**Kick-off: hair rooting machine for doll heads**

We root doll hair under contract, on benches in our customers' factories, with machines that we build and service ourselves. We need a numerically controlled machine that sets tufts of nylon fibre into hollow vinyl heads. We will build 60 a year.

**The work**
- The first head is 132 mm wide and 144 mm from neck rim to crown, with a 54 mm neck bore and a 2.5 mm scalp. Other heads will follow without a rebuild of the machine.
- Head and hair weigh up to 1 kg.
- Hair is wanted over the whole scalp, from crown to nape.
- A tuft takes up to 220 mm of fibre, drawn from standing bobbins with a 13 mm bore.
- The target is 300 tufts a minute.
- Vinyl pierces cleanly only while it is warm, and the machine must keep it so. Allow 60 N at the needle for a cool patch.
- The operator changes heads without tools.

**The site**
- It stands on a bench, within 1.2 m wide, 0.85 m deep and 1.4 m high. That includes everything that moves, but not cords and hoses.
- Mass is at most 130 kg.
- Supplies are one 230 V, 16 A socket and air at 6 bar.
- Electrical equipment follows IEC 60204-1. The emergency stop must remove drive power, heat and air.

**Service**
- One technician with hand tools must be able to change needles, belts and motors on site. Wearing parts come from ordinary dealers.

**Cost and making**
- This is a middle-priced machine. It must earn its keep on contract work, but a stopped line costs us more than a good bearing.
- Our trade is general machining and welded frames. There is no money for moulds, dies or casting patterns, and two fitters do all the assembly.

---

**What a tuft asks for**

At 300 tufts a minute each one has 200 ms. In that time fibre is measured, the scalp pierced, the fibre set and cut, and the head moved a few millimetres. The needle must push 60 N. The head and hair weigh only 1 kg, so speed and access matter more than strength.

**Piercing from inside**

A needle working from outside would leave the inside of the head free and could reach the nape. But it pushes 60 N into a warm 2.5 mm scalp with nothing behind it. A support would have to come up through the neck anyway.

So the support becomes the needle's housing. A 12 mm post stands up through the neck, and a hook needle rises out of its cap. A looper's finger lays the fibre in the hook, and the needle pulls a bight inside. A sprung foot holds the scalp down. The price is reach, because a straight post must always pass through the neck.

**Moving the head, not the needle**

Moving needle and looper round a fixed head means carrying both sides of the stitch, about 7 kg, and keeping them aligned. Yoke, turntable and head come to less than 4 kg. The head therefore moves on four axes: lift, traverse, tilt and spin.

With the crown 124 mm from the tilt axis, a 42° tilt carries it 124 × sin 42° = 83 mm off the needle, which then meets the side of the head. Lift and traverse follow, so that the post stays inside the neck adaptor's 50 mm bore. The rest of their 200 and 150 mm takes the empty, tilted yoke off the post.

- **Lift:** 1.27 N m on a 5 mm lead gives 2π × 1.27 / 0.005 = 1,600 N before losses, rated 1,400 N. About 12 kg hangs on it, or 118 N. That weight can drive the screw backwards, so the motor has a brake.
- **Traverse:** 0.64 N m gives 800 N before losses, rated 700 N.
- **Tilt:** 0.32 N m through a 1.2:1 belt and a 50:1 strain wave reducer gives 19 N m before losses, rated 15 N m. The yoke needs less than 3 kg × 9.81 × 0.08 m = 2.4 N m, and the head, on the other side of the axis, takes some of that off.
- **Spin:** a stepper drives a 6:1 belt. A 100 × 116 mm thin-section bearing leaves the middle open for the leaning post.

Lift, traverse and looper use the same design of motor housing, with paired angular contact bearings. Those bearings carry 3.1 kN against the lift's 3,000 N peak.

**The post is the weak member**

The neck adaptor can press on the post. At the traverse's rated 700 N, with the adaptor's lip 136 mm above the flange, the stress is 700 × 136 / 150 mm³ = 635 MPa. For the lowest rows I estimate about 830 MPa, still to be tested. That calls for quenched and tempered 42CrMo4, which yields at about 900 MPa.

The 1,500 N peak would bend the post. The controller must therefore hold traverse and tilt to rated current while the post is in the neck. A thicker post would take tilt away.

**Needle and looper**

A 12.5 mm crank gives the needle 25 mm of stroke. Piercing takes 60 N × 12.5 mm = 0.75 N m, and the drive is rated 1.2 N m. A half turn in 35 ms peaks near 1,700 rpm, within the drive's 1,800. An air cylinder could make the stroke, but could not keep step with the looper.

The looper's motor hangs under the table. Its shaft runs up inside a 30 mm hollow post, and a belt crosses the arm. This keeps 0.9 kg off an arm that has to swing away. The arm swings 28° and moves the looper 210 × sin 28° = 99 mm to the rear, clear of the head's 66 mm half width. The hand wheel's cone brings it back to the same place.

**Measuring 220 mm of fibre**

Pinch rollers would have to start, feed 220 mm and stop within about 0.1 s without slipping on thin nylon. A hook on a crank turns one way instead, and pauses for the cut. A 57 mm throw gives 114 mm of stroke, and the doubled fibre makes 4 × 57 − 3 = 225 mm. A 55 mm throw would fall 3 mm short of the 220 mm. Air then blows the fibre through the open knife and across the scalp.

The knife's 16 mm cylinder gives 201 mm² × 0.6 MPa = 121 N before losses. Its two O1 blades are hardened and ground hollow, so that they touch only where they cross.

**A frame that need not be accurate**

Lift, needle drive, looper post and knife cylinder all locate on one 15 mm aluminium base plate. Welding distortion in the frame then cannot shift them against each other. A steel plate would add about 10 kg.

Plinth and portal are 40 × 40 × 2.5 mm steel tube. An aluminium section with the same second moment would bend three times as far. The draw hook hangs from the portal, so its riser has slots and a jacking screw to set its height.

With the traverse at its left end the machine sweeps 1,054 mm, from the traverse motor to the table's right edge. That leaves 146 mm of the allowed width, and the control box is over 460 mm wide. It goes on top, inside the portal.

**Sixty a year without tooling**

Tubes are sawn and drilled in jigs. Panels and covers are laser cut, some of them bent. Plates are milled from 6061, mostly in two set-ups, so their features face few ways. Fast or thinly threaded pieces, such as the needle and hook rods, are 7075. Shafts and posts are turned or sawn from bar and tube. The spin belt's hood is sintered from PA12 powder, because a mould would never pay.

Motors, drives, ball screws, rails, the reducer, bearings, belts, valves and the hair dryer that warms the scalp are bought.

**Power, cables and hoses**

The dryer takes 1,200 W, the 48 V supply 1,000 W and the 24 V supply 60 W: 2,260 W before the supplies' losses, against the socket's 3,680 W. The servos alone add up to 1,300 W, but the head moves only while the needle is withdrawn.

The emergency stop drops two contactors in series and the valves' feed, so brakes close, heat stops and the air is dumped. A switch disables needle and knife when the arm is swung back. Cables run in two slotted ducts at the rear, and a free loop follows lift and traverse.

**Assembly and service**

1. Weld and coat the frames, then fit the table top.
2. Build lift and knife cylinder on the base plate and bolt it down.
3. Add needle drive, traverse, tilt arm, yoke and looper arm.
4. Fit portal, control box, draw hook, dryer and cables, then the skirts.

The needle is changed from above with the post's cap off.

**Check against the brief**

- **Whole scalp: missed.** I estimate reach from the crown to 20 mm under the temples. The nape below that is out of reach. Question for the buyer before release: may those rows be rooted by hand, or must we work out a cranked post?
- **300 tufts a minute: to be tested.** Needle up, looper round and needle down take 105 ms, leaving 95 ms for cut, head step and the hook's next draw, which must wait for the cut. The times of knife, hook and head must be worked out before release.
- **60 N piercing:** met by the drive, missed by the foot. The foot's spring holds only about 19 N and yields beyond that. Before release it must hold 60 N while the needle pierces, on the crown and on the steep lower rows, where it rides higher, yet press lightly while the head moves, so as not to dent or drag the warm scalp; hold-down on a cool patch is to be tested.
- **Warm scalp:** to be tested, whether the dryer keeps the vinyl warm at the needle on every row without harming scalp or hair.
- **220 mm of fibre:** not shown yet. The hook draws 225 mm of taut fibre, which leaves 5 mm for stretch; its relaxed length is to be measured, and if it falls short the crank needs a longer throw. **Bobbins:** met, on a 12 mm peg.
- **1 kg head:** met on tilt, less than 2.4 N m needed of 15 rated.
- **Other heads:** necks met with a new adaptor and clamp for each. Reach and clearance must be worked out for each new size of head.
- **Head change without tools:** hand wheel and thumb screw need none. But only about 119 mm lies free between the post's tip and the raised draw hook, so a 144 mm head must be tipped off: to be tested.
- **Size:** met without the guard, 1,054 × 744 mm and about 1,210 mm high with the lamp. The guard must keep within the 146 mm of width and 850 − 744 = 106 mm of depth that are left.
- **Mass:** 115 kg by estimate, and up to 115 + 15 = 130 kg with the guard, which leaves nothing to spare: to be weighed.
- **Supplies:** met, 2,260 W and 6 bar.
- **IEC 60204-1 and emergency stop:** the circuit is laid out for them, to be tested. Guarding is missed: the working point has no guard, and its risk assessment is open. Before release a clear guard of at most 15 kg must enclose needle, knife, draw hook and moving head, with vents for the dryer's 1,200 W and with buttons and touch screen outside, and opening it must cut power and air as the emergency stop does. Whether its door also needs a lock depends on the stopping time, to be measured.
- **Service:** needles and belts met. Traverse, tilt, spin and hook motors have inline plugs. Lift, needle and looper cables must be drawn out of the ducts, so those motors take longer. The lift must be propped first, as its brake comes off with its motor. Bearings and belts come from dealers, but knife blades and draw hooks are our own parts: missed there. Question for the buyer: will spares from our own stores do?
- **60 a year without moulds, dies or patterns:** met. Whether two fitters keep up is to be tested.
- **Cost:** not costed; parts and hours must be priced before release.

One more trade-off: a run onto the lift's top stop at peak force needs grade 12.9 screws in the top plate. So does the traverse's peak thrust in the end plate beside its motor. We buy every cap screw in that grade, so that the fitters can't mix them up.

The model doesn't have two of the changes named above yet: it still has the foot spring that holds only about 19 N, and it lacks the guard.

design.py (build123d, millimetres) builds the pieces and their assembly, and ends with product, the parts list, where each made piece names the folder of its shop programs. Part 1 of 6:

FILE: design.py
"""Automatic hair rooting machine for doll heads.

For each tuft the leaning draw hook pulls up to 220 mm of fibre off the end of the bobbin, and pays it out to an air nozzle, which
blows it taut through the open knife and across the scalp. When half is out, a hook needle rises from the post inside the head,
the looper's finger bends the fibre into its hook, and the needle pulls the bight in. The other half follows, and the knife cuts.
Lift, traverse, tilt and spin move the head over the post.
Places are measured from the needle line, heights from the table top.
"""
import math
from collections import defaultdict
from contextlib import contextmanager

from build123d import *


# Screws and standard parts
PITCH = {2.5: 0.45, 3: 0.5, 4: 0.7, 5: 0.8, 6: 1, 8: 1.25, 10: 1.5, 16: 2}  # ISO 261 coarse
CORE = {2.5: 2.05, 3: 2.5, 4: 3.3, 5: 4.2, 6: 5, 8: 6.8, 10: 8.5, 16: 14}
CLEAR = {3: 3.4, 4: 4.5, 5: 5.5, 6: 6.6, 8: 9, 10: 11}  # ISO 273 medium
WIDE = {3: 4, 4: 5.5, 6: 8, 8: 10.5, 10: 13}  # holes over bends and weldments
SINK = {3: 6.5, 4: 8, 5: 10, 6: 11, 8: 15}
CAP_HEAD = {3: (5.5, 2.5), 4: (7, 3), 5: (8.5, 4), 6: (10, 5), 8: (13, 6), 10: (16, 8)}  # ISO 4762: head, key
BUTTON_HEAD = {3: (5.7, 2), 4: (7.6, 2.5), 5: (9.5, 3), 6: (10.5, 4)}  # ISO 7380: head, key
SET_L = {2.5: 2.5, 3: 4, 4: 5, 6: 8}  # ISO 4026
NUT = {4: (7, 3.2), 5: (8, 4.7), 8: (13, 6.8), 10: (16, 8.4)}  # ISO 4032: flats, height
BEARING = {"608": (8, 22, 7, 12.5), "625": (5, 16, 5, 8.5), "7000": (10, 26, 8, 15.1), "6001": (12, 28, 8, 17.1),
           "6800": (10, 19, 5, 12.9), "100x116": (100, 116, 8, 105.6)}  # ISO 15 and thin section: bore, outside, width, inner ring
WASHER = {6: (6.4, 12, 1.6), 8: (8.4, 16, 1.6)}  # ISO 7089
SET_COLLAR = {5: (10, 6, 3), 8: (16, 8, 4)}  # DIN 705: outside, width, screw
SENSOR_THREAD, FEED_THREAD, PORT_THREAD = (8, 1), (8, 1), (10, 1)  # ISO 261 fine
DOWEL_D, DOWEL_L, DOWEL_SLIP_D = 4, 16, 4.05  # ISO 2338, and the reamed hole that slips over it
RIVET_NUT = {4: (6, 11, 6), 5: (7, 12, 7), 6: (9, 14, 8)}  # flush: hole, length, thread length
PRESS_NUT, PRESS_NUT_SHANK = {3: (4.2, 6.3, 1.5), 4: (5.4, 7.9, 2)}, 1.4  # self-clinching: hole, body, height
DRILL_POINT = 140
LEAD_IN = 0.5
SLIP = 0.04  # comes off a shaft or spigot that slides in
PRESS = 0.03  # goes on a shaft that is pressed in
TIGHT = 0.02  # comes off a hole that holds a pin or bearing by its fit alone
SNUG = 0.01  # the same for a bearing under 20 mm
PROUD = 0.2  # a bearing's ring stands so far out of its seat, for a flat ring to clamp
FLAT = 0.5  # depth of the flat under a set screw
COVER_T = 1  # stainless covers, bent with an inside radius of one thickness
PANEL_T = 2

# Motors: side, hole pitch, screw, pilot, pilot height, shaft, shaft length, flange
SERVO_60 = (60, 49.5, 5, 50, 3, 14, 30, 7)
SERVO_40 = (40, 32.5, 4, 30, 2.5, 8, 25, 5)
NEMA_23 = (56.4, 47.14, 4, 38.1, 1.6, 8, 21, 5)
MOTOR_L = {"Lift": 125, "Traverse": 75, "Tilt": 95, "Spin": 60, "Needle": 95, "Looper": 75, "Hook": 90}
OUTLET_H, OUTLET_PITCH = 5, 10
TAKE_UP, NUT_SEAT = 1.5, {4: 3.5, 5: 4}  # a motor slides so far each way to tension its belt; metal under its nuts

# Miniature rails: width, height, hole pitch, height over the block, block width, block length, block holes along and across
RAIL_15 = (15, 10, 40, 16, 32, 42, 20, 25)
RAIL_12 = (12, 8, 25, 13, 27, 35, 15, 20)
RAIL_SINK, RAIL_SHOULDER, BLOCK_THREAD = 4.5, 1.5, {15: 4, 12: 3.5}

# Toothed belts: pitch, teeth of the driving pulley, of the driven pulley and of the belt
TILT_BELT, SPIN_BELT, NEEDLE_BELT, LOOPER_BELT = (3, 20, 24, 169), (3, 24, 144, 154), (5, 24, 24, 64), (3, 24, 24, 165)
HTD = {3: (9, 0.38, 1.2, 7.5), 5: (15, 0.57, 2.1, 9)}  # belt width, pitch line offset, tooth depth, hub length
PULLEY_FLANGE, PULLEY_PLAY = 1.2, 1.3
# Pitch, teeth, bore and flanges; each driving pulley is open at its end, so that the belt slides on
PULLEYS = {"Tilt motor pulley": (*TILT_BELT[:2], 8, 1), "Reducer pulley": (*TILT_BELT[:3:2], 8, 2), "Spin motor pulley": (*SPIN_BELT[:2], 8, 1),
           "Needle motor pulley": (*NEEDLE_BELT[:2], 14, 1), "Crank pulley": (*NEEDLE_BELT[:3:2], 12, 2),
           "Looper shaft pulley": (*LOOPER_BELT[:2], 10, 1), "Looper pulley": (*LOOPER_BELT[:3:2], 10, 2)}

# Frame
TUBE, TUBE_WALL, TUBE_R = 40, 2.5, 4
HALF = TUBE / 2
FRAME_X = (-380, 400)
SPAN = (FRAME_X[0] + HALF, FRAME_X[1] - HALF)
PORTAL_Y, PORTAL_H, BEAM_Z = (115, 335), 750, (500, 730)
FRONT, BACK, SOFFIT = PORTAL_Y[0] - HALF, PORTAL_Y[1] + HALF, BEAM_Z[0] - HALF
PLUG_T = 12
TABLE_H = 300  # the plinth houses three motors and the needle drive, and the bench closes it from below
TOP_X, TOP_Y, TOP_T = (-450, 470), (-345, 398), 15
PLINTH_Y, BEARER_Y, LEG_END = (-300, 375), (-60, 90), -275
RAIL_Z = -TOP_T - HALF
CROSS_Z, SUPPORT_L = RAIL_Z - TUBE, 60  # the cross members pass under the touch screen and its plugs
SKIRT_T, SKIRT_END, SKIRT_SCREW_Z = 1.5, -290, (-75, -235)
TOP_SCREW_X, TOP_SCREW_Y = (-295, 15), 28
TOP_SCREWS = [(x, y) for x in TOP_SCREW_X for y in PLINTH_Y] + [(x, TOP_SCREW_Y) for x in FRAME_X]
SCREEN_AT, SCREEN, SCREEN_CUTOUT, SCREEN_GLASS = (249, -247), (206, 146), (192, 138), (154, 88)
SCREEN_DEEP, SCREEN_CLAMPS, CLAMP_WASHER = 32, (184, 40), (4.3, 20, 1.5)
BASE_X, BASE_Y, BASE_T = (-292, 320), (-75, 146), 15
BASE_BOLT_X = (-253, 273)
BASE_BOLTS = [(x, y) for x in BASE_BOLT_X for y in BEARER_Y]
DUCT_W, DUCT_Y, DUCT_H, DUCT_WALL, DUCT_PITCH, DUCT_WINDOW, DUCT_SCREW_Z = 30, (285, 345), 470, 2, 12.5, 42, (100, 400)
CROSS_DUCT_X, CROSS_DUCT_H, CROSS_DUCT_SCREWS = (-322, -95), 38, [(-290, 12), (-130, 12)]
AIR_INLET = (272, 215)
VALVE_X, VALVE_PITCH, VALVE_ROW, VALVE_W = 190, 100, (-32, -14, 4), 16  # knife, feed nozzle, flat nozzle

# Control box
PANEL_X, PANEL_Z, PANEL_EDGE, PANEL_WASHER = (-97, 408), (SOFFIT, PORTAL_H), 8, (5.3, 15, 1.2)
PANEL_SCREW_X, PANEL_SCREW_Z = (-89, 59, 252), (PANEL_Z[0] + PANEL_EDGE, sum(PANEL_Z) / 2, PANEL_Z[1] - PANEL_EDGE)
PANEL_SCREWS = [(x, z) for x in PANEL_SCREW_X for z in PANEL_SCREW_Z[::2]] + [(FRAME_X[1], z) for z in PANEL_SCREW_Z]
BUTTON_X, STOP_Z, BUTTON_Z = 339, 680, (637, 600, 568, 536)
STOP_HOLE, BUTTON_HOLE = 22.3, 16.2  # IEC 60947-5-1
STOP_BUTTON, SMALL_BUTTON = (STOP_HOLE, 30, 40, 30), (BUTTON_HOLE, 20, 17, 9)  # hole, collar, head, height
CONTACTS_DEEP = 36
BOX_X, BOX_SCREW_X, BOX_H = (-93, 376), (-60, 310), 185  # inside the end walls
FLOOR = BEAM_Z[0] + HALF + PANEL_T
LID_X = (PANEL_X[0], SPAN[1] - 1)
DRIVE_X, DRIVE_Y, DRIVE_BOX, DRIVE_HOLES = [-10 + 40 * k for k in range(7)], 205, (32, 96, 76), 110
DRIVE_ORDER = ("Hook", "Traverse", "Tilt", "Spin", "Lift", "Needle", "Looper")
FLOOR_SLOTS = ((-84, -42), (328, 370))
CORD_GLAND = (300, 275)
BOARD_AT, BOARD, BOARD_HOLES, STANDOFF_H = (310, 205), (110, 90, 1.6), (100, 80), 10
SOCKETS = {**{name: (-39 + 13 * k, 37) for k, name in enumerate(("supply", "traverse", "spin", "lift", "hook", "fibre", "safety"))},
           **{name: (-39 + 15.5 * k, -37) for k, name in enumerate(("drives", "fan", "stop", "start", "needle", "mode"))},
           "screen": (-43, -8), "sync": (-43, -21), "valves": (44, 18), "dryer": (44, 3), "lamp": (44, -12)}  # on the board
SUPPLY_AT, SUPPLY, SUPPLY_HOLES = (40, 645), (240, 41, 115), (228, 90)
DIN_X, DIN_Z, DIN_SCREW_X, DIN_H = (170, 370), 655, (178, 362), 7.5  # EN 60715 rail 35 x 7.5
SWITCHGEAR = {"Control supply": (204, 40), "Safety relay": (235.5, 22.5), "Contactor": (260.5, 27), "Contactor-2": (288, 27),
              "Dryer relay": (311, 18), "Breaker": (338.5, 36)}  # place, width
GEAR_DEEP, GEAR_H = 62, 80
MAINS_GLAND, MAIN_SWITCH, EARTH_STUD, EARTH_TAG, STAR_WASHER = (150, 545), (200, 580), (110, 545), (4.3, 9, 0.8), (4.3, 8, 0.5)
ROOF_BOND, ROOF_EARTH, FRAME_EARTH_X = (172, 690), (172, 295), 70
PANEL_EARTH, WELD_STUD, PLINTH_EARTH_X, BASE_EARTH = (140, 690), (5.5, 1, 10), -320, (-150, 130)  # ISO 13918 stud: flange, its height, length
GLAND_THREAD, GLAND, GLAND_NUT = (16, 1.5), (19, 23, 7), (22, 5)  # EN 62444: flats, height, length of thread
FAN_AT, FAN, FAN_T, FAN_HOLES = (215, 600), 80, 25, 71.5
WALL_GROMMET, PLATE_GROMMET, GROMMET_HOLE = (160, 680), (-128, 680), 22
LAMP_Y, LAMP_HOLES, LAMP_KNUCKLES = 170, 44, ((6, 54), (30, 104))
CORD_D, LAMP_CORD_D = 8, 5
LAMP_GLAND = (360, LAMP_Y + 30)
BOBBIN_X, PEG_D, PEG_L = -190, 12, 60

# Motor housing shared by lift, traverse and looper, from its mounting face
HOUSING_L, HOUSING_PILOT, HOUSING_BOSS, HOUSING_ROOM = 71, 46, 3, 40
THRUST_Z = (-14, 2)
CAP_Z, CAP_D, CAP_HOLES = (3.5, 7.5), 44, 25
LOCK_THREAD, JOURNAL_END, STUB_D, STUB_END = (10, 1), -26, 8, -39
COUPLING_Z, COUPLING_D = (-59, -27), 30

# Lift, from its screw's axis
LIFT_AT = (-232, 38)
LIFT_RANGE, LIFT_LEAD = (-35, 165), 5
COLUMN_W, COLUMN_Y, COLUMN_TOP, END_T = 114, (24, 40), 365, 12
COLUMN_MID, COLUMN_SCREW_X, COLUMN_DOWEL_X = sum(COLUMN_Y) / 2, 48, 36
LIFT_COVER_W, LIFT_FRONT, LIFT_COVER_T, LIFT_COVER_SCREW_X = 94, -22, 1.5, 30
LIFT_SIDE_SCREW_Z = (45, 190, 335)
FOOT_BAR, FOOT_BAR_SCREW_X = (12, 16), 49
LIFT_RAIL_X, LIFT_RAIL_L, LIFT_RAIL_Z, LIFT_BLOCK_Z = 37.5, 320, 202, 22
CARRIAGE_H, CARRIAGE_BODY, CARRIAGE_WING = 96, (42, 40), 7
EAR_X, EAR_L, EAR_FACE = (48, 56), 11, -26
EAR_HOLES = (sum(EAR_X), CARRIAGE_H - EAR_L)
LIFT_NUT = (16, 28, 50, 48, 40, 38, 5)  # screw, body, length, flange, flats, bolt circle, bolts
NUT_FLANGE = 10
BUFFER_D, BUFFER_L = 12, 6
TOP_BUFFER_AT = (16, -14)
ARM_Z = 166
CARRIAGE_DROP = 20  # from the arm to the middle of the lift's slide
LOW_BUFFER_L = ARM_Z - CARRIAGE_DROP + LIFT_RANGE[0] - CARRIAGE_H / 2 - BASE_T
LOW_BUFFER_AT = (43, 2)
SENSOR_L, SENSOR_GAP, LIFT_SENSOR_Z = 34, 1, 70  # M8 x 1
DUST_CAP = (40, 26, 15)

# Traverse, from its screw's axis at the middle of the lift
TRAVERSE_Y = -29
TRAVERSE_RANGE, TRAVERSE_LEAD = (-25, 125), 5
BRIDGE_T = 10
BRIDGE_FACE = LIFT_AT[1] + EAR_FACE - BRIDGE_T - TRAVERSE_Y
SADDLE_L, SADDLE_H, SADDLE_T = 76, 66, 7
BEAM_X = (-SADDLE_L / 2 - TRAVERSE_RANGE[1] - BUFFER_L, SADDLE_L / 2 - TRAVERSE_RANGE[0] + BUFFER_L)
TRAVERSE_SCREW_END = BEAM_X[1] - BEAM_X[0] + END_T + 2
BEAM_Y, BEAM_H = (-48, -36), 68
BEAM_MID, BEAM_SCREW_Z, BEAM_DOWEL_Z = sum(BEAM_Y) / 2, 27, 10
TRAVERSE_RAIL_Z, TRAVERSE_RAIL_L, TRAVERSE_BLOCK_X = 19, 226, 20
SADDLE_Y = (BEAM_Y[1] + RAIL_12[3], BEAM_Y[1] + RAIL_12[3] + SADDLE_T)
NUT_BLOCK, NUT_BLOCK_HOLES, NUT_BLOCK_GRIP, BRIDGE_HOLES = (54, 58), (39, 44), 19, (16, 44)
TRAVERSE_NUT = (12, 24, 40, 40, 30, 32, 4)
TRAVERSE_BUFFER_AT, TRAVERSE_SENSOR_X = (-21, 14.5), -44
TRAVERSE_COVER_BACK, TRAVERSE_COVER_SCREW_X = 18, ((-125, -45), (-125, -45, 20))  # below and above

# Tilt arm
ARM_X, ARM_H, ARM_Y, ARM_COVER_Y = (-258, 49), 58, (-187, -172), -210
ROOT_X, ROOT_W, ROOT_WALL, ROOT_BACK, ROOT_HOLES = -213, 90, 10, 6, (49, 48)
ROOT_Y = TRAVERSE_Y + BEAM_Y[0]
ROOT_TIE_HOLES, ROOT_COVER_SCREW_Y = (ROOT_W - ROOT_WALL, 42), (-100, -150)
ARM_COVER_SCREW_X = {"+z": (-77,), "-z": (-158, -40)}
TILT_X, TILT_POSE = 7, 15
TILT_RANGE, TILT_RATIO, TILT_MOTOR_Y = (-10, 100), 50, -180
REDUCER_D, REDUCER_L, REDUCER_PILOT, REDUCER_CIRCLE, OUTPUT_D, OUTPUT_PILOT, OUTPUT_CIRCLE = 62, 32, 30, 46, 44, 14, 32

# Yoke and neck spindle, from where the tilt and spin axes cross
SWING_W, SWING_TOP, SWING_Y = 58, 65, (-140, -130)
SWING_SLOTS, SWING_HOLES = ((-19, 42, 20), (19, 42, 10)), ((0, 48), (0, 40))
TILT_STOP_T, TILT_BUFFER_L, TILT_STOP_SCREWS = 20, 20, ((-51, 20.5), (-37, 20.5))
YOKE_Z, YOKE_D, YOKE_SHELF, YOKE_SCREW_X = (-60.5, -42), 148, -49, (-18, 0, 18)
YOKE_BORE, YOKE_SHOULDER, YOKE_NOTCH = 86, 105, (51, 18, -40)  # the turntable is flat and wide, so that it leans far round the needle post
NECK_BEARING_Z, RETAINER_CIRCLE, RETAINER_T = (-38.3, -30.3), 93, 2
NECK_FLANGE_D, NECK_FLANGE_Z, NECK_HUB, NECK_LIP, NECK_CIRCLE, NECK_SINK = 139, (-28, -23), 121, 112, 127.5, 1.8
NECK_BORE, NECK_SPIGOT, NECK_SEAT, NECK_TOP = 50, 54, -20, -8  # adaptor and clamp are change parts, made to each type of head's neck
ADAPTOR_D, ADAPTOR_BRIM, ADAPTOR_END = 150, -20.5, -26
SHROUD_T, SHROUD_PLAY, SHROUD_TOP, SHROUD_NOSE_R, SHROUD_PAD = 2, 0.3, -24, 18, (6.5, 3)
CLAMP_D, CLAMP_T, CLAMP_LUG, CLAMP_SCREW_X, CLAMP_ANCHOR_X, CLAMP_SLIT = 78, 10, (58, 22), 52, -34.5, 6
INSERT, THUMB_SCREW_L = (5.6, 7.5, 7.1, 0.8), 22  # hole, length, flange, its height
SPIN_SENSOR_AT, INDEX_NOTCH = (-46, 46), (14, 9)
SCALP_T, CROWN_Z, CROWN_R, BROW_R, HEAD_R = 2.5, 124, 150, 30, 66
HAIR = ((117, 0, 44), (109, 1, 61), (90, 3, 76), (48, 7, 96), (0, 9, 113), (-36, 9, 119))  # height, offset, radius
HAIR_LINING, LOCKS = ((60, 88), (66, 50), (84, 0), (100, -20), (131, -38)), 44  # radius, height

# Needle drive
CRANK_Z, NEEDLE_THROW, NEEDLE_ROD_L = -90, 12.5, 50
CRANK_FACE, CRANK_D, CRANK_T, CRANK_LIP = -7, 40, 12, 8
CRANK_KEEPERS = ((-17, CRANK_Z), (17, CRANK_Z))  # screws whose heads keep the bearings in
BRACKET_X, BRACKET_Y, BRACKET_END, NEEDLE_MOTOR_Y = (-28, 138), (8, 32), -126, 24
BRACKET_SCREW_X, BRACKET_DOWEL_X = (-21, 55, 128), (20, 100)
LINK_T, LINK_EYE, LINK_WAIST, SHIM_T, SPACER_T = 6, 22, 10, 1, 2
LINK_SHIMS, LINK_SCREW_L = (1, 2), (12, 14)  # at the crank and at the slider
CROSSHEAD_Y, CROSSHEAD_Z, CROSSHEAD_BLOCK, CROSSHEAD_FLAG, BAR_SEAT, BAR_SCREW = (-7, 6), (-7, 24), 5.5, (27, 1), 6, 19.5
WRIST_Z = CRANK_Z - NEEDLE_THROW + NEEDLE_ROD_L
NEEDLE_RAIL_L, NEEDLE_RAIL_Y, NEEDLE_RAIL_Z = 65, CROSSHEAD_Y[1] + RAIL_12[3], WRIST_Z + CROSSHEAD_BLOCK + NEEDLE_THROW
NEEDLE_SENSOR_AT = (23, WRIST_Z - 5)  # sees the crosshead's flag while the needle is out of the scalp
BAR_D, BAR_TOP, BAR_BUSH, BAR_BUSH_Z = 6, 240, (6, 8, 10), 222
NEEDLE_POST_D, NEEDLE_POST_FOOT, NEEDLE_POST_BORE, NEEDLE_POST_TOP = 12, 3, 7, 272
NEEDLE_CAP_H, CAP_CONE, CAP_TIP_D, CAP_THREAD = 16.2, 10.5, 3.6, (9, 0.75)
NEEDLE_L, NEEDLE_D, NEEDLE_BLADE, NEEDLE_POINT = 46, 1.2, 28, 2
NEEDLE_SHANK, NEEDLE_HOLE, NEEDLE_SEAT, NEEDLE_FLAT, NEEDLE_SCREW_Z = 2, 2.05, 9, 0.7, BAR_TOP - 4  # the flat lies so far from the axis, on the hook's side
FLANGE_X, FLANGE_W, FLANGE_T, FLANGE_BOSS = (-30, 72), 50, 7, 20
FLANGE_SCREWS = [(-22, -17), (-22, 5), (64, -17), (64, 5)]

# Post and looper arm
POST_X, POST_D, POST_WALL, POST_TOP = 210, 30, 5, 348
SOCKET_D, SOCKET_TOP, SOCKET_FLAT, WHEEL_Z = 54, 102, 24, 71
SOCKET_FLANGE_D, SOCKET_FLANGE_T, SOCKET_DOWEL = 83, 6, (0, -36)
BOSS_L, BOSS_THREAD, WHEEL_D, WHEEL_X = 39, (16, 1), 64, 66
INDEX_D, INDEX_SINK, POST_LIFT, COLLAR_PRESS, SLIT = 6, 1.5, 0.2, 0.05, 2
WHEEL_TURN, WHEEL_OUT = 3 * 360, 35 * 360  # the arm is free; the hand wheel is off its thread
ARM_SWING, SWING_STOP, SWING_STOP_Z = (-1, 28), (6, 16), 30  # a set screw stands in a larger hole of the post
ARM_SWITCH_Z, PLUNGER_D, PLUNGER_DIP, PLUNGER_TRAVEL = 52, 4, 1, 2
IDLER_AT, IDLER_SPACER, IDLER_TRAVEL, IDLER_NUT_Z = (150, 4.3), 11, 6, 366
LOOPER_SHAFT_D = 13
COLLAR_D, COLLAR_Z, COLLAR_SPIGOT = 36, 320, 25
LOOPER_ARM_X, LOOPER_ARM_W, LOOPER_ARM_Z, LOOPER_COVER_TOP = (-15, 234), 32, (353, 378), 410
LOOPER_ARM_MID, PINCH_X = sum(LOOPER_ARM_Z) / 2, 228
LOOPER_SLOTS, LOOPER_SLOT, LOOPER_COVER_SCREWS = ((19, 393), (205, 393)), (26, 8), ((55, 358), (160, 358))
SPINDLE_TOP, SPINDLE_D, SPINDLE_NOSE, SPINDLE_NOSE_L = 426, 14, 9, 10
SPINDLE_LIP, SPINDLE_KEEPERS = 2, ((8.9, -8.9), (8.9, 8.9))  # the bearings stand on a lip, under the heads of two screws
LOOPER_Z, LOOPER_D = (310, 332), 15
LOOPER_SCREW = (3, 3)  # ISO 4026; it ends flush with the looper, to pass the presser foot
FINGER, FINGER_AT, FINGER_SEAT = (2, 11.8), (-4.5, 0), 6  # DIN 5402 needle roller
FEED_AT, FEED_Z, FEED_MOUTH, FEED_TUBE, FEED_R = (-1.5, 62), 306.5, 22, (5, 1.5), 12
FEED_STUD, FEED_NOZZLE_H, FEED_PORT = 8, 37, (4.5, 21)
HEAD_W, HEAD_SCREW_Y, HEAD_WEB, HEAD_LUG, HEAD_BOSS_X, HEAD_BOSS_Z = 32, 10.5, -28, (-38, 400, 413), (-44, -10), (329, 348)
FOOT_W, FOOT_T, FOOT_Z, FOOT_X, FOOT_SLOT = 12, 2, (290.9, 333), (-26, -8.5, 4), 3.6  # the short toe rides on a scalp that slopes 55 degrees
PRESSER_X, PRESSER_D, PRESSER_TOP, PRESSER_RANGE, PRESSER_BUSH = -21.5, 5, 410, (-1, 11), (5, 8, 10)
PRESSER_BUSH_Z = (FOOT_Z[1] + PRESSER_RANGE[1], HEAD_LUG[2] - PRESSER_BUSH[2])
PRESSER_COLLAR_Z = PRESSER_BUSH_Z[0] + PRESSER_BUSH[2] - PRESSER_RANGE[0]
PRESSER_SPRING = (0.9, 7.5, 20, 58, PRESSER_BUSH_Z[1] - PRESSER_COLLAR_Z - SET_COLLAR[PRESSER_D][1])  # wire, outside, coils, free and fitted length: 19 N
HEAD_POCKETS, HEAD_POCKET_R = ((HEAD_WEB, 11, (353, 394)), (FOOT_X[0] - 0.5, FOOT_W + 0.3, (325, 346))), 2.25  # floor, width and heights, for collar and heel
GUIDE_D, GUIDE_Y, GUIDE_Z, GUIDE_X, GUIDE_R, GUIDE_TOE, GUIDE_SCREW_X = 2, -10, 343, (-33, -66), 6, 5, -38

# Knife
ROCK_AT, ROCK_D, ROCK_BUSH, ROCK_FLOAT = (14, 368), 8, (8, 12, 10), 0.05
ROCK_SPINE_X, ROCK_FOOT, ROCK_BLOCK_SCREWS = (27, 41), (55, 26), ((49.5, 359), (49.5, 372))
ROCK_LUGS = ((-10, 55, 69), (4, 106, 120))  # end, front and back
BLADE, BLADE_POINT, BLADE_BEVEL, BLADE_HOLES = (14, 43, 2), (3, 26), 40, ((10, 30), (10, 38))  # pointed, to clear the sloping scalp
BLADE_HOLLOW, HOLLOW_R = 7, 25  # the shear face is ground hollow so far behind the edge, and the edges touch only where they cross
HOLLOW_AT = (BLADE_HOLLOW / 2, -math.sqrt(HOLLOW_R ** 2 - (BLADE_HOLLOW / 2) ** 2))
BLADE_FACE, BLADE_TIPS, BLADE_SLANT = 19, ((1, 300), (-5, 300.5)), 6  # fixed and moving; slanted, so that they always cross
LEVER_HUB, KNIFE_LEVER_Y, TAIL_LEVER_Y, TAIL_LEVER_H = 18, (BLADE_FACE + BLADE[2], 29), (122, 134), 14
SPRING_BOLT, SPRING_BOLT_AT = (6, 40, 5), (sum(ROCK_SPINE_X) / 2, sum(TAIL_LEVER_Y) / 2)  # ISO 7379: shoulder, its length, thread
BOLT_WAY = 9  # the tail lever's hole clears the bolt as the lever rises
KNIFE_SPRING = (1.2, 11, 9, 35, SPRING_BOLT[1] - TAIL_LEVER_H - WASHER[6][2])  # wire, outside, coils, free and fitted length: 26 N
HOLDER_X, HOLDER_Y, HOLDER_END, HOLDER_T, HOLDER_SCREWS = (3, 12.5, 34), (9, BLADE_FACE - BLADE[2]), 326, 6, ((21, 13), (30, 13))
PUSH_AT, PUSH_D, KNIFE_STROKE = (84, sum(TAIL_LEVER_Y) / 2), 8, 10
REST_BUTTON, PUSH_GAP = (5, 10, 10), 0.5  # thread, diameter, height; it swings clear over the rod's end
LEDGE_Z = ROCK_AT[1] - TAIL_LEVER_H / 2
PUSH_TOP = LEDGE_Z - REST_BUTTON[2] - PUSH_GAP
ROD_GUIDE_L, ROD_GUIDE_H, ROD_GUIDE_HOLES, ROD_GUIDE_SINK, LOWER_BUSH_Z = 50, 50, 39, 16, -33
CYLINDER, CYLINDER_L, CYLINDER_HOLES, CYLINDER_NOSE, CYLINDER_PORTS = 29, 45, 18, 4.5, (-26, -39)  # ISO 21287 style, bore 16

# Draw hook, from its motor's flange
HOOK_AT, HOOK_LEAN = (-133, -30, 672), 17
GUARD_W, GUARD_R, GUARD_L, GUARD_SCREW_Z = 54, 71, 254, (-80, -175)
HOOK_PLATE_T, HOOK_END_T, HOOK_END_SCREW_Y = 8, 10, 45
HOOK_THROW, HOOK_ROD_L, HOOK_CRANK_X = 57, 145, (9, 29)
HOOK_RAIL_L, HOOK_RAIL_Z, SLIDER_Z = 170, -152, (-28, 13)
HOOK_SENSOR_AT = (0, 42)
HOOK_X, HOOK_D, HOOK_R, HOOK_L, HOOK_TOE, HOOK_SEAT, HOOK_BUSH = 25, 3, 4.5, 173, 6, -16, (3, 6, 6)
HOOK_TWIST, HOOK_EYE, EYELET_PITCH, SLIDER_SINK = 30, (HOOK_X - HOOK_R, 1), 16, 3
HOOK_BRACKET_X, HOOK_BRACKET_Y, HOOK_BRACKET_Z, HOOK_BRACKET_SCREW_Z = -116, (14, 26), (-108, -50), (-67, -91)
PILLAR_X, PILLAR = -103, (22, 44)
STAGE_X, STAGE_W, STAGE_TOP, STAGE_LEDGE, RISER_Y, RISER_Z = -198.5, 75, 650, 510, (52, 67), 514
RISER_SCREWS = [(x, z) for x in (-24, 24) for z in (542, 615)]
STAGE_SCREWS, JACK_X = [(x, z) for x in (-20, 14) for z in (494, 638)], 29
MOUNT_X, MOUNT_T, MOUNT_SINK, MOUNT_SCREW_X = (-247, -101), 8, 4, (-228, -125)

# Dryer, air hose and tensioner
DRYER_AT, DRYER_LEAN = (61, -45, 411), 19
DRYER_BODY = ((21, 0), (25, 45), (31, 95), (38, 135), (40, 165), (36, 195), (27, 214))  # radius, distance from the nozzle
DRYER_HANDLE = ((66, 125, 8, 18), (100, 120, 11, 17.5), (135, 110, 22, 16.5))  # x, z, droop, radius
DRYER_SWITCHES, CORD_SLEEVE = ((112, 100, 16), (140, 91, 27)), 62
DRYER_BADGE, DRYER_SLIDE = (24, 172, 7.5, 13), (0, 131, 6, 24)  # across and along the barrel, then the sizes
GRIP_AT, GRIP_DROOP, GRIP_D = (170, 91), 33, 31
GRIP_W, GRIP_T, GRIP_SCREW_Y, GRIP_Z = 48, 10, 19.5, (-38, 20)
DRYER_ROD_D, DRYER_ROD_L, DRYER_ROD_Z, STUD_ALONG, STUD_D = 8, 102, -29, 52, 20
STUD_X = round(DRYER_AT[0] + GRIP_AT[0] + STUD_ALONG * math.cos(math.radians(GRIP_DROOP)) + DRYER_ROD_Z * math.sin(math.radians(GRIP_DROOP)), 2)
STUD_Z = round(DRYER_AT[2] + GRIP_AT[1] - STUD_ALONG * math.sin(math.radians(GRIP_DROOP)) + DRYER_ROD_Z * math.cos(math.radians(GRIP_DROOP)), 2)
HANGER, HANGER_T, HANGER_W, HANGER_HOLES = (40, 50), 5, 40, 26
HOSE_AT, HOSE_BLOCK, HOSE_SCREW_Y, HOSE_PITCH, HOSE_BALL = (-118, 50), (18, 14), (-8, 8), 14, 6
HOSE_NECK, HOSE_LIP = 3.3, 2.1
HOSE_PATH = ((-118, 50, 492), (-115, 42, 518), (-112, 10, 537), (-111, -40, 542), (-109, -103, 548), (-81, -128, 563), (-47, -130, 575), (-16, -121, 567), (1, -113, 548), (5, -110, 530))
NOZZLE_LEAN, NOZZLE_TUBE, FAN_NOZZLE = 4, (12, 70), (62, 32)
TENSIONER_X, TENSIONER_Y, TENSIONER_LEAN = 38, 45, 35
TENSIONER_EYE = -38
FIBRE_GUIDE_AT, BEAM_GUIDE_AT, EYELET_H, EYELET_STUD = (-20, 125), (-140, -10), 9, 10

# Cables
PLUG_L, PLUG_D, PLUG_GRIP, CABLE_D, WIRE_D, LEAD_D, BEND_RATIO = 95, 21, 15, 6, 3, 2.5, 3.3
LANE_Y, LAYER, LOOM_Z = [DUCT_Y[0] + 5.5 + 6.4 * k for k in range(4)], 7, 545
TABLE_PLUG_X, TABLE_PLUG_Y = (-348, -326, -304), (150, 20)
TABLE_LOOP = ((-344, -160, 26), (-334, -228, 30), (-294, -236, 54), (-280, -176, 80))  # slack for the whole of lift and traverse
PLUG_BODY, CLIP_W, CLIP_WALL, CLIP_H, CLIP_PITCH, CLIP_TURN = 18, 8, 1.5, 14, 24, {"Twin clip": 0, "Cross clip": -75}
ARM_CLIP_X, HOOK_CLIP_AT = -132, (-113, 742)
TIE_AT, TIE_W = -66, 3.6
COIL_Z, COIL_R, COIL_PITCH, COIL_LEAN = 42, 22, 58, 48


# Modelling helpers
def way(side):
    """The unit vector of "+x", "-z" and so on."""
    return Vector(*[(axis == side[1]) * (1 if side[0] == "+" else -1) for axis in "xyz"])


def on(side, level, *points):
    """Places on the face at that level which looks toward side; points give the other two coordinates."""
    k = "xyz".index(side[1])
    return [Plane((*p[:k], level, *p[k:]), way("+x" if k else "+y"), way(side)).location for p in points or [(0, 0)]]


def at(side, level, point=(0, 0)):
    return on(side, level, point)[0]


def grid(across, along, middle=(0, 0)):
    return [(middle[0] + a * across / 2, middle[1] + b * along / 2) for a in (-1, 1) for b in (-1, 1)]


def circle(diameter, count, start=0, middle=(0, 0)):
    turns = [math.radians(start + 360 * k / count) for k in range(count)]
    return [(middle[0] + diameter / 2 * math.cos(t), middle[1] + diameter / 2 * math.sin(t)) for t in turns]


def about(size, middle=0):
    return middle - size / 2, middle + size / 2


def block(x, y, z, r=0, axis=Axis.Z, mode=Mode.ADD):
    """A box between the given limits, its edges along axis rounded."""
    with BuildPart() as box:
        with Locations(Pos(sum(x) / 2, sum(y) / 2, sum(z) / 2)):
            Box(*(abs(b - a) for a, b in (x, y, z)))
        if r:
            fillet(box.edges().filter_by(axis), r)
    add(box.part, mode=mode)


def pocket(x, y, z, r=0, axis=Axis.Z):
    block(x, y, z, r, axis, Mode.SUBTRACT)


def turned(*profile, places=(Location(),), mode=Mode.ADD):
    """A profile of (radius, height) revolved about z at each place."""
    with BuildPart() as body:
        with BuildSketch(Plane.XZ):
            with BuildLine():
                Polyline(*profile, close=True)
            make_face()
        revolve(axis=Axis.Z)
    with Locations(*places):
        add(body.part, mode=mode)


def shaft(start, *steps, edge=LEAD_IN, places=(Location(),)):
    """Steps of (diameter, end) rising along z from start; outer corners are chamfered, except beside a relief."""
    sizes, profile = [0, 0, *(d for d, _ in steps), 0, 0], [(0, start)]
    for k, (d, end) in enumerate(steps, 2):
        lower, upper = (min(edge, (d - sizes[k + s]) / 4) if sizes[k + s] < d and not sizes[k + s] < sizes[k + 2 * s] >= d else 0 for s in (-1, 1))
        profile += [(d / 2 - lower, start), (d / 2, start + lower), (d / 2, end - upper), (d / 2 - upper, end)]
        start = end
    turned(*dict.fromkeys(profile), (0, start), places=places)


def drill(places, d, depth):
    turned((0, 0), (d / 2, 0), (d / 2, -depth), (0, -depth), places=places, mode=Mode.SUBTRACT)


def bore(places, d, depth, lead=LEAD_IN):
    """A seat with a lead-in."""
    turned((0, 0), (d / 2 + lead, 0), (d / 2, -lead), (d / 2, -depth), (0, -depth), places=places, mode=Mode.SUBTRACT)


def blind(places, d, depth, core, more):
    """A tapped or reamed hole, and the drilled hole that runs on under it."""
    point = core / 2 / math.tan(math.radians(DRILL_POINT / 2))
    turned((0, 0), (d / 2, 0), (d / 2, -depth), (core / 2, -depth), (core / 2, -depth - more), (0, -depth - more - point), places=places, mode=Mode.SUBTRACT)


def tap(places, m, depth):
    blind(places, m, depth, CORE[m], math.ceil(2.5 * PITCH[m]))


def dowel_hole(places):
    blind(places, DOWEL_D - TIGHT, DOWEL_L / 2, DOWEL_D - 0.2, 2)


def counterbore(places, m, depth):
    drill(places, CLEAR[m], depth)
    drill(places, SINK[m], m + 1)


def sunk(places, m):
    """Where the heads bear in counterbores."""
    return [place * Pos(0, 0, -m - 1) for place in places]


def slot(places, length, width, depth, angle=0):
    with BuildSketch(*[Plane(place) for place in places]) as outline:
        SlotOverall(length, width, rotation=angle)
    for face in outline.sketch.faces():
        extrude(face, amount=-depth, mode=Mode.SUBTRACT)


def hexagon(flats, z, mode=Mode.ADD):
    with BuildSketch(Plane.XY.offset(z[0])) as outline:
        RegularPolygon(flats / 2, 6, major_radius=False)
    extrude(outline.sketch, amount=z[1] - z[0], mode=mode)


def contour(side, levels, *corners):
    """A plate between two levels along side; a corner's third number is its radius."""
    places = [at(side, levels[0], corner[:2]).position for corner in corners]
    face = Face(Wire.make_polygon(places))
    for place, corner in zip(places, corners):
        if len(corner) > 2:
            face = face.fillet_2d(corner[2], [face.vertices().sort_by_distance(place)[0]])
    extrude(face, amount=levels[1] - levels[0], dir=way(side))


def square_tube(side, ends):
    with BuildSketch(Plane(at(side, ends[0]))) as section:
        RectangleRounded(TUBE, TUBE, TUBE_R)
        RectangleRounded(TUBE - 2 * TUBE_WALL, TUBE - 2 * TUBE_WALL, TUBE_R - TUBE_WALL, mode=Mode.SUBTRACT)
    extrude(section.sketch, amount=ends[1] - ends[0])


def tray(x, y, t, legs):
    """A sheet under z = 0 with legs bent up along the named sides; x and y are its inside limits."""
    flat = {axis: (span[0] + t * ("-" + axis in legs), span[1] - t * ("+" + axis in legs)) for axis, span in (("x", x), ("y", y))}
    block(flat["x"], flat["y"], (-t, 0))
    for side, height in legs.items():
        along = "y" if side[1] == "x" else "x"
        start = way("+" + side[1]) * flat[side[1]][side[0] == "+"] + way("+" + along) * flat[along][0] + (0, 0, t)
        with BuildSketch(Plane(start, way(side), way(side).cross(way("+z")))) as section:
            Circle(2 * t)
            Circle(t, mode=Mode.SUBTRACT)
            Rectangle(2 * t, 2 * t, align=(Align.MIN, Align.MAX), mode=Mode.INTERSECT)
            with Locations((t, 0)):
                Rectangle(t, height - t, align=(Align.MIN, Align.MIN))
        extrude(section.sketch, amount=flat[along][1] - flat[along][0], dir=way("+" + along))


def pitch_radius(pitch, teeth):
    return pitch * teeth / (2 * math.pi)


def centres(belt):
    """The distance between a belt's pulleys."""
    pitch, small, large, teeth = belt
    more = pitch_radius(pitch, large - small)
    span = free = pitch * (teeth - (small + large) / 2) / 2
    for _ in range(5):
        lean = math.asin(more / span)
        span = (free - more * lean) / math.cos(lean)
    return round(span, 1)


def wrapped(*wheels):
    """The area inside a band that runs anticlockwise round wheels of (x, y, radius); one with a negative radius presses on its back."""
    runs = []
    for (x, y, r), (u, v, s) in zip(wheels, wheels[1:] + wheels[:1]):
        turn = math.atan2(v - y, u - x) - math.acos((r - s) / math.hypot(u - x, v - y))
        out = Vector(math.cos(turn), math.sin(turn))
        runs.append((Vector(x, y) + out * r, Vector(u, v) + out * s))
    with BuildSketch() as area:
        with BuildLine():
            for (start, end), (onward, _) in zip(runs, runs[1:] + runs[:1]):
                Line(start, end)
                TangentArc(end, onward, tangent=end - start)
        make_face()
    return area.sketch


def belt_line(pitch):
    """From a pulley's hub to the middle of its belt."""
    return HTD[pitch][3] + PULLEY_FLANGE + (HTD[pitch][0] + PULLEY_PLAY) / 2


def rail_holes(rail, length):
    count = (length - 10) // rail[2] + 1
    return [(k - (count - 1) / 2) * rail[2] for k in range(count)]


def motor_holes(frame, middle=(0, 0)):
    return grid(frame[1], frame[1], middle)


# Hole patterns that two pieces share
TILT_MOTOR_X, SPIN_MOTOR_Y, NEEDLE_MOTOR_X = TILT_X - centres(TILT_BELT), -centres(SPIN_BELT), centres(NEEDLE_BELT)
COLUMN_SCREWS = [(x, COLUMN_MID) for x in about(2 * COLUMN_SCREW_X)]
COLUMN_DOWELS = [(x, COLUMN_MID) for x in about(2 * COLUMN_DOWEL_X)]
FOOT_BAR_SCREWS = [(x, LIFT_FRONT + FOOT_BAR[0] / 2) for x in about(2 * FOOT_BAR_SCREW_X)]
LIFT_COVER_SCREWS = [[(x, z) for x in about(2 * LIFT_COVER_SCREW_X)] for z in (BASE_T + FOOT_BAR[1] / 2, COLUMN_TOP + END_T / 2)]
LIFT_BLOCKS = grid(2 * LIFT_RAIL_X, 2 * LIFT_BLOCK_Z)
LIFT_BLOCK_SCREWS = [p for middle in LIFT_BLOCKS for p in grid(RAIL_15[7], RAIL_15[6], middle)]
WING_Y = (COLUMN_Y[0] - RAIL_15[3] - CARRIAGE_WING, COLUMN_Y[0] - RAIL_15[3])
BEAM_SCREWS = [(BEAM_MID, z) for z in about(2 * BEAM_SCREW_Z)]
BEAM_DOWELS = [(BEAM_MID, z) for z in about(2 * BEAM_DOWEL_Z)]
SADDLE_SCREWS = [p for middle in grid(2 * TRAVERSE_BLOCK_X, 2 * TRAVERSE_RAIL_Z) for p in grid(*RAIL_12[6:], middle)]
TRAVERSE_COVER_SCREWS = [[(x, BEAM_MID + 1) for x in row] for row in TRAVERSE_COVER_SCREW_X]
BRACKET_SCREWS = [(x, sum(BRACKET_Y) / 2) for x in BRACKET_SCREW_X]
BRACKET_DOWELS = [(x, sum(BRACKET_Y) / 2) for x in BRACKET_DOWEL_X]
YOKE_SCREWS = [(x, sum(YOKE_Z) / 2) for x in YOKE_SCREW_X]
SHROUD_SCREWS = [at(side, sum(way(side)) * YOKE_D / 2, (0, (YOKE_SHELF + YOKE_Z[1]) / 2)) for side in ("-x", "+x", "+y")]
RETAINER_SCREWS, NECK_SCREWS, ADAPTOR_SCREWS = circle(RETAINER_CIRCLE, 6, 30), circle(NECK_CIRCLE, 6, 30), circle(NECK_CIRCLE, 3, 60)
TILT_REST = (180 - TILT_RANGE[1] + TILT_RANGE[0]) / 2  # one pin stops both ways: the swing plate's upper half meets it, or its lower
TILT_STOP_AT = circle((SWING_W + BUFFER_D) / math.sin(math.radians(TILT_REST)), 1, 90 - TILT_RANGE[0] + TILT_REST)[0]
HEAD_SCREWS = [(y, LOOPER_ARM_MID) for y in about(2 * HEAD_SCREW_Y)]
HOOK_END_SCREWS = [(y, HOOK_END_T / 2 - GUARD_L) for y in about(2 * HOOK_END_SCREW_Y)]
HOOK_BRACKET_SCREWS = [(sum(HOOK_BRACKET_Y) / 2, z) for z in HOOK_BRACKET_SCREW_Z]
PILLAR_SCREWS = [(PILLAR_X, z) for z in HOOK_BRACKET_SCREW_Z]
GUARD_SCREWS = [(HOOK_PLATE_T / 2, z) for z in GUARD_SCREW_Z]
MOUNT_SCREWS = [(x, z) for x in MOUNT_SCREW_X for z in BEAM_Z]
LID_SCREWS = [(x, y) for x in BOX_SCREW_X for y in PORTAL_Y]
BACK_SCREWS = [(x, z) for x in BOX_SCREW_X for z in BEAM_Z]
DRIVE_SCREWS = [(x, y) for x in DRIVE_X for y in about(DRIVE_HOLES, DRIVE_Y)]
BACK_NUTS = [*grid(*SUPPLY_HOLES, SUPPLY_AT), *[(x, DIN_Z) for x in DIN_SCREW_X], EARTH_STUD, ROOF_BOND]
ROD_GUIDE_SCREWS = [(x, 0) for x in about(ROD_GUIDE_HOLES)]
BOX_ROW, MOUNT_ROW = ([(x, 0) for x in row] for row in (BOX_SCREW_X, MOUNT_SCREW_X))
TUBE_NUTS = {  # the rivet nuts of each tube: thread, face, places
    "Plinth leg": [(4, side, [(0, z) for z in SKIRT_SCREW_Z]) for side in ("-x", "-y")],
    "Side member": [(6, "+z", [(0, TOP_SCREW_Y)])],
    "Table support": [(6, "+z", [(0, 0)])],
    "Rear bearer": [(4, "+y", [(x, 0) for x in (*about(VALVE_PITCH, VALVE_X), PLINTH_EARTH_X)])],
    "Right upright": [(5, "-y", [(0, z) for z in PANEL_SCREW_Z])],
    "Rear upright": [(4, "+x", [(0, z) for z in DUCT_SCREW_Z])],
    "Lamp tie": [(4, "+z", [(0, y) for y in about(LAMP_HOLES, LAMP_Y)])],
    "Front top beam": [(4, "+z", BOX_ROW), (6, "-y", MOUNT_ROW), (5, "-y", [(x, HALF - PANEL_EDGE) for x in PANEL_SCREW_X])],
    "Front low beam": [(4, "+z", BOX_ROW), (6, "-y", MOUNT_ROW), (5, "-y", [(x, PANEL_EDGE - HALF) for x in PANEL_SCREW_X]),
                       (5, "-z", [(x, 0) for x in about(HANGER_HOLES, STUD_X)]), (4, "+y", [BEAM_GUIDE_AT]),
                       (4, "-z", [*[(x, y) for x in (HOSE_AT[0], TENSIONER_X) for y in HOSE_SCREW_Y], (FIBRE_GUIDE_AT[0], FIBRE_GUIDE_AT[1] - PORTAL_Y[0])])],
    "Rear top beam": [(4, "+z", BOX_ROW), (4, "+y", BOX_ROW), (4, "-z", [(BOBBIN_X, 0)])],
    "Rear low beam": [(4, "+z", [*BOX_ROW, (FRAME_EARTH_X, 0)]), (4, "+y", BOX_ROW), (4, "-y", CROSS_DUCT_SCREWS)],
}

# Where the units stand
LIFT = Pos(*LIFT_AT)
TRAVERSE = Pos(LIFT_AT[0], TRAVERSE_Y, ARM_Z)
ARM = Pos(0, 0, ARM_Z)
TILT = Pos(TILT_X, 0, ARM_Z) * Rot(0, TILT_POSE, 0)
POST = Pos(POST_X, 0)
PUSH = Pos(*PUSH_AT)
LEVERS = Pos(ROCK_AT[0], 0, ROCK_AT[1])
FIXED_BLADE, MOVING_BLADE = (Pos(x, BLADE_FACE, z) * Rot(0, -side * BLADE_SLANT, 0) * Plane((0, 0, 0), (side, 0, 0), (0, -side, 0)).location for side, (x, z) in zip((1, -1), BLADE_TIPS))
HOOK = Pos(*HOOK_AT) * Rot(0, -HOOK_LEAN, 0)
GRIP = Pos(GRIP_AT[0], 0, GRIP_AT[1]) * Rot(0, GRIP_DROOP, 0)


def inside(frame, places):
    return [frame * place for place in places]


def nut_seats(tube):
    return [(m, on(side, HALF if side[0] == "+" else -HALF, *points)) for m, side, points in TUBE_NUTS[tube]]


def rivet_nut_holes(tube):
    for m, seats in nut_seats(tube):
        drill(seats, RIVET_NUT[m][0], TUBE_WALL)


def motor_slots(flange, frame, thick):
    """Slots along the flange's x for a motor's pilot and screws; its nuts lie captive in the far face."""
    m, holes = frame[2], motor_holes(frame)
    for level, points, width, more in ((0, [(0, 0)], frame[3] + 0.1, 0), (0, holes, CLEAR[m], 0), (NUT_SEAT[m], holes, NUT[m][0] + 0.2, 3)):
        slot(inside(flange, on("-z", level, *points)), width + more + 2 * TAKE_UP, width, thick)


# Plinth and portal
def make_plinth_leg():
    with BuildPart() as leg:
        square_tube("+z", (LEG_END, -TOP_T))
        rivet_nut_holes("Plinth leg")
    return leg.part


def make_side_member():
    with BuildPart() as member:
        square_tube("+y", (PLINTH_Y[0] + HALF, PLINTH_Y[1] - HALF))
        drill(on("+z", HALF, *[(0, y) for y in PORTAL_Y]), CLEAR[10], TUBE_WALL)
        drill(on("-z", -HALF, *[(0, y) for y in PORTAL_Y]), 17, TUBE_WALL)  # lets the screw's head through
        rivet_nut_holes("Side member")
    return member.part


def make_cross_member():
    with BuildPart() as member:
        square_tube("+x", SPAN)
    return member.part


def make_table_support():
    with BuildPart() as support:
        square_tube("+x", about(SUPPORT_L))
        rivet_nut_holes("Table support")
    return support.part


def make_front_bearer():
    with BuildPart() as bearer:
        square_tube("+x", SPAN)
        drill(on("+z", HALF, *[(x, 0) for x in BASE_BOLT_X]), WIDE[8], TUBE)
    return bearer.part


def make_rear_bearer():
    with BuildPart() as bearer:
        add(make_front_bearer())
        rivet_nut_holes("Rear bearer")
    return bearer.part


def make_tube_plug():
    with BuildPart() as plug:
        room = about(TUBE - 2 * TUBE_WALL - 0.2)
        block(room, room, (0, PLUG_T), TUBE_R)
        drill(on("+z", PLUG_T), 10, PLUG_T)
    return plug.part


def skirt(legs):
    with BuildPart() as sheet:
        block(about(legs + TUBE - 2 * TUBE_R), (SKIRT_END, -TOP_T - 2), (0, SKIRT_T), 3)
        drill(on("+z", SKIRT_T, *[(x, z) for x in about(legs) for z in SKIRT_SCREW_Z]), WIDE[4], SKIRT_T)
        slot(on("+z", SKIRT_T, *[(20 * k, sum(SKIRT_SCREW_Z) / 2) for k in range(-4, 5)]), 90, 5, SKIRT_T, 90)  # vents
    return sheet.part


def make_long_skirt():
    return skirt(FRAME_X[1] - FRAME_X[0])


def make_side_skirt():
    return skirt(PLINTH_Y[1] - PLINTH_Y[0])


def make_table_top():
    with BuildPart() as top:
        through = (-TOP_T, 0)
        block(TOP_X, TOP_Y, through, 15)
        for (x, y), size in ((LIFT_AT, SERVO_60[0] + 8), ((POST_X, 0), SOCKET_FLANGE_D + 5)):
            pocket(about(size, x), about(size, y), through, 6)
        pocket((BRACKET_X[0] - 4, BRACKET_X[1] + 4), (-24, BRACKET_Y[1] + 4), through, 6)
        pocket(about(ROD_GUIDE_L + 8, PUSH_AT[0]), about(CYLINDER + 6, PUSH_AT[1]), through, 6)
        pocket(about(SCREEN_CUTOUT[0], SCREEN_AT[0]), about(SCREEN_CUTOUT[1], SCREEN_AT[1]), through, 6)
        for x in (SPAN[0] + DUCT_W / 2, SPAN[1] - DUCT_W / 2):
            pocket(about(DUCT_W - 2, x), (DUCT_Y[0], DUCT_Y[0] + 34), through, 6)
        drill(on("+z", 0, *[(x, y) for x in FRAME_X for y in PORTAL_Y]), WIDE[10], TOP_T)
        drill(on("+z", 0, *BASE_BOLTS), WIDE[8], TOP_T)
        drill(on("+z", 0, *TOP_SCREWS), WIDE[6], TOP_T)
        drill(on("+z", 0, AIR_INLET), 14.5, TOP_T)
        drill(on("+z", 0, BASE_EARTH), 24, TOP_T)
    return top.part


def make_left_upright():
    with BuildPart() as upright:
        square_tube("+z", (0, PORTAL_H))
    return upright.part


def make_right_upright():
    with BuildPart() as upright:
        square_tube("+z", (0, PORTAL_H))
        rivet_nut_holes("Right upright")
    return upright.part


def make_rear_upright():
    with BuildPart() as upright:
        square_tube("+z", (0, PORTAL_H))
        rivet_nut_holes("Rear upright")
    return upright.part


def make_portal_tie():
    with BuildPart() as tie:
        square_tube("+y", (PORTAL_Y[0] + HALF, PORTAL_Y[1] - HALF))
    return tie.part


def portal_beam(name):
    with BuildPart() as beam:
        square_tube("+x", SPAN)
        rivet_nut_holes(name)
    return beam.part


def make_front_top_beam():
    return portal_beam("Front top beam")


def make_front_low_beam():
    return portal_beam("Front low beam")


def make_rear_top_beam():
    return portal_beam("Rear top beam")


def make_rear_low_beam():
    with BuildPart() as beam:
        add(portal_beam("Rear low beam"))
        drill(on("+z", HALF, (BOBBIN_X, 0)), CLEAR[6], TUBE_WALL)
        drill(on("-z", -HALF, (BOBBIN_X, 0)), SINK[6], TUBE_WALL)
    return beam.part


def make_lamp_tie():
    with BuildPart() as tie:
        add(make_portal_tie())
        rivet_nut_holes("Lamp tie")
    return tie.part

def make_base_plate():
    with BuildPart() as plate:
        block(BASE_X, BASE_Y, (0, BASE_T), 3)
        counterbore(on("+z", BASE_T, *BASE_BOLTS), 8, BASE_T)
        counterbore(on("+z", BASE_T, *motor_holes(SERVO_60, LIFT_AT), *motor_holes(SERVO_60, (POST_X, 0))), 5, BASE_T)
        bore(on("-z", 0, LIFT_AT), HOUSING_PILOT, BASE_T)
        counterbore(inside(LIFT, on("-z", 0, *COLUMN_SCREWS)), 8, BASE_T)
        drill(inside(LIFT, on("+z", BASE_T, *COLUMN_DOWELS)) + on("+z", BASE_T, *BRACKET_DOWELS), DOWEL_SLIP_D, BASE_T)
        tap(inside(LIFT, on("+z", BASE_T, *FOOT_BAR_SCREWS, LOW_BUFFER_AT)) + on("+z", BASE_T, *FLANGE_SCREWS), 4, 10.5)
        bore(on("-z", 0, (POST_X, 0)), SOCKET_D, BASE_T)
        dowel_hole(inside(POST, on("-z", 0, SOCKET_DOWEL)))
        tap(on("-z", 0, BASE_EARTH), 4, 9)
        bore(on("+z", BASE_T), FLANGE_BOSS, BASE_T)
        counterbore(on("+z", BASE_T, *BRACKET_SCREWS), 6, BASE_T)
        drill(on("+z", BASE_T, PUSH_AT), CLEAR[10], BASE_T)
        counterbore(inside(PUSH, on("+z", BASE_T, *ROD_GUIDE_SCREWS)), 5, BASE_T)
    return plate.part


# Control box
def make_front_panel():
    with BuildPart() as panel:
        block(PANEL_X, PANEL_Z, (0, PANEL_T), 4)
        drill(on("+z", PANEL_T, *PANEL_SCREWS), CLEAR[6], PANEL_T)
        drill(on("+z", PANEL_T, (BUTTON_X, STOP_Z)), STOP_HOLE, PANEL_T)
        drill(on("+z", PANEL_T, *[(BUTTON_X, z) for z in BUTTON_Z]), BUTTON_HOLE, PANEL_T)
    return panel.part


def make_control_box():
    with BuildPart() as box:
        tray(BOX_X, (FRONT + 1, BACK - 1), PANEL_T, {"-x": BOX_H, "+x": BOX_H})
        drill(on("+z", 0, *LID_SCREWS, (FRAME_EARTH_X, PORTAL_Y[1])), WIDE[4], PANEL_T)
        drill(on("+z", 0, *DRIVE_SCREWS), PRESS_NUT[4][0], PANEL_T)
        drill(on("+z", 0, *grid(*BOARD_HOLES, BOARD_AT)), PRESS_NUT[3][0], PANEL_T)
        drill(on("+z", 0, CORD_GLAND), BUTTON_HOLE, PANEL_T)
        for x in FLOOR_SLOTS:
            pocket(x, (DUCT_Y[0], DUCT_Y[0] + DUCT_W), (-PANEL_T, 0), 4)
        fan = (FAN_AT[0], FAN_AT[1] - FLOOR)
        drill(on("+x", BOX_X[0], *grid(FAN_HOLES, FAN_HOLES, fan)), PRESS_NUT[4][0], PANEL_T)
        drill(on("+x", BOX_X[0], (WALL_GROMMET[0], WALL_GROMMET[1] - FLOOR)), GROMMET_HOLE, PANEL_T)
        vents = [(fan[0], fan[1] + 8 * k) for k in range(-3, 4)]
        slot(on("+x", BOX_X[0], *vents) + on("-x", BOX_X[1], *vents), 56, 5, PANEL_T)
    return box.part


def make_box_roof():
    with BuildPart() as roof:
        block(LID_X, (FRONT + 2, BACK - 2), (0, PANEL_T), 3)
        drill(on("+z", PANEL_T, *LID_SCREWS), WIDE[4], PANEL_T)
        drill(on("+z", PANEL_T, LAMP_GLAND), BUTTON_HOLE, PANEL_T)
        drill(on("+z", PANEL_T, ROOF_EARTH), PRESS_NUT[4][0], PANEL_T)
    return roof.part


def make_back_panel():
    with BuildPart() as panel:
        block(LID_X, (0, PANEL_T), PANEL_Z, 3, Axis.Y)
        drill(on("-y", 0, *BACK_SCREWS), WIDE[4], PANEL_T)
        drill(on("-y", 0, *BACK_NUTS), PRESS_NUT[4][0], PANEL_T)
        drill(on("-y", 0, MAINS_GLAND), BUTTON_HOLE, PANEL_T)
        drill(on("-y", 0, MAIN_SWITCH), STOP_HOLE, PANEL_T)
    return panel.part


def make_controller_board():
    with BuildPart() as board:
        block(about(BOARD[0]), about(BOARD[1]), (0, BOARD[2]))
        drill(on("+z", BOARD[2], *grid(*BOARD_HOLES)), 3.2, BOARD[2])
    return board.part


def make_bobbin_peg():
    with BuildPart() as peg:
        shaft(0, (PEG_D, PEG_L))
        tap(on("-z", 0), 6, 13)
    return peg.part


# Motor housing of lift, traverse and looper
def make_motor_housing():
    with BuildPart() as housing:
        side = about(SERVO_60[0])
        block(side, side, (-HOUSING_L, 0), 3)
        turned((0, 0), ((HOUSING_PILOT - SLIP) / 2, 0), ((HOUSING_PILOT - SLIP) / 2, HOUSING_BOSS), (0, HOUSING_BOSS))
        bore(on("+z", HOUSING_BOSS), BEARING["7000"][1], HOUSING_BOSS - THRUST_Z[0])
        drill(on("+z", 0), 22, HOUSING_L)
        drill(on("-z", -HOUSING_L), HOUSING_ROOM, HOUSING_L + THRUST_Z[0] - 3)
        bore(on("-z", -HOUSING_L), SERVO_60[3], SERVO_60[4] + 1)
        tap(on("+z", 0, *motor_holes(SERVO_60)) + on("-z", -HOUSING_L, *motor_holes(SERVO_60)), 5, 13)
        tap(on("+z", HOUSING_BOSS, *grid(CAP_HOLES, CAP_HOLES)), 3, 7)
        drill(on("+x", side[1], *[(0, z) for z in about(22, sum(COUPLING_Z) / 2)]), 11, 12)  # the key to the coupling's screws lies along the bearers
    return housing.part


def make_bearing_cap():
    with BuildPart() as cap:
        shaft(THRUST_Z[1], (BEARING["7000"][1] - 0.2, CAP_Z[0]), (CAP_D, CAP_Z[1]), edge=0.3)
        drill(on("+z", CAP_Z[1]), 21, CAP_Z[1])
        drill(on("+z", CAP_Z[1], *grid(CAP_HOLES, CAP_HOLES)), CLEAR[3], CAP_Z[1] - CAP_Z[0])
    return cap.part
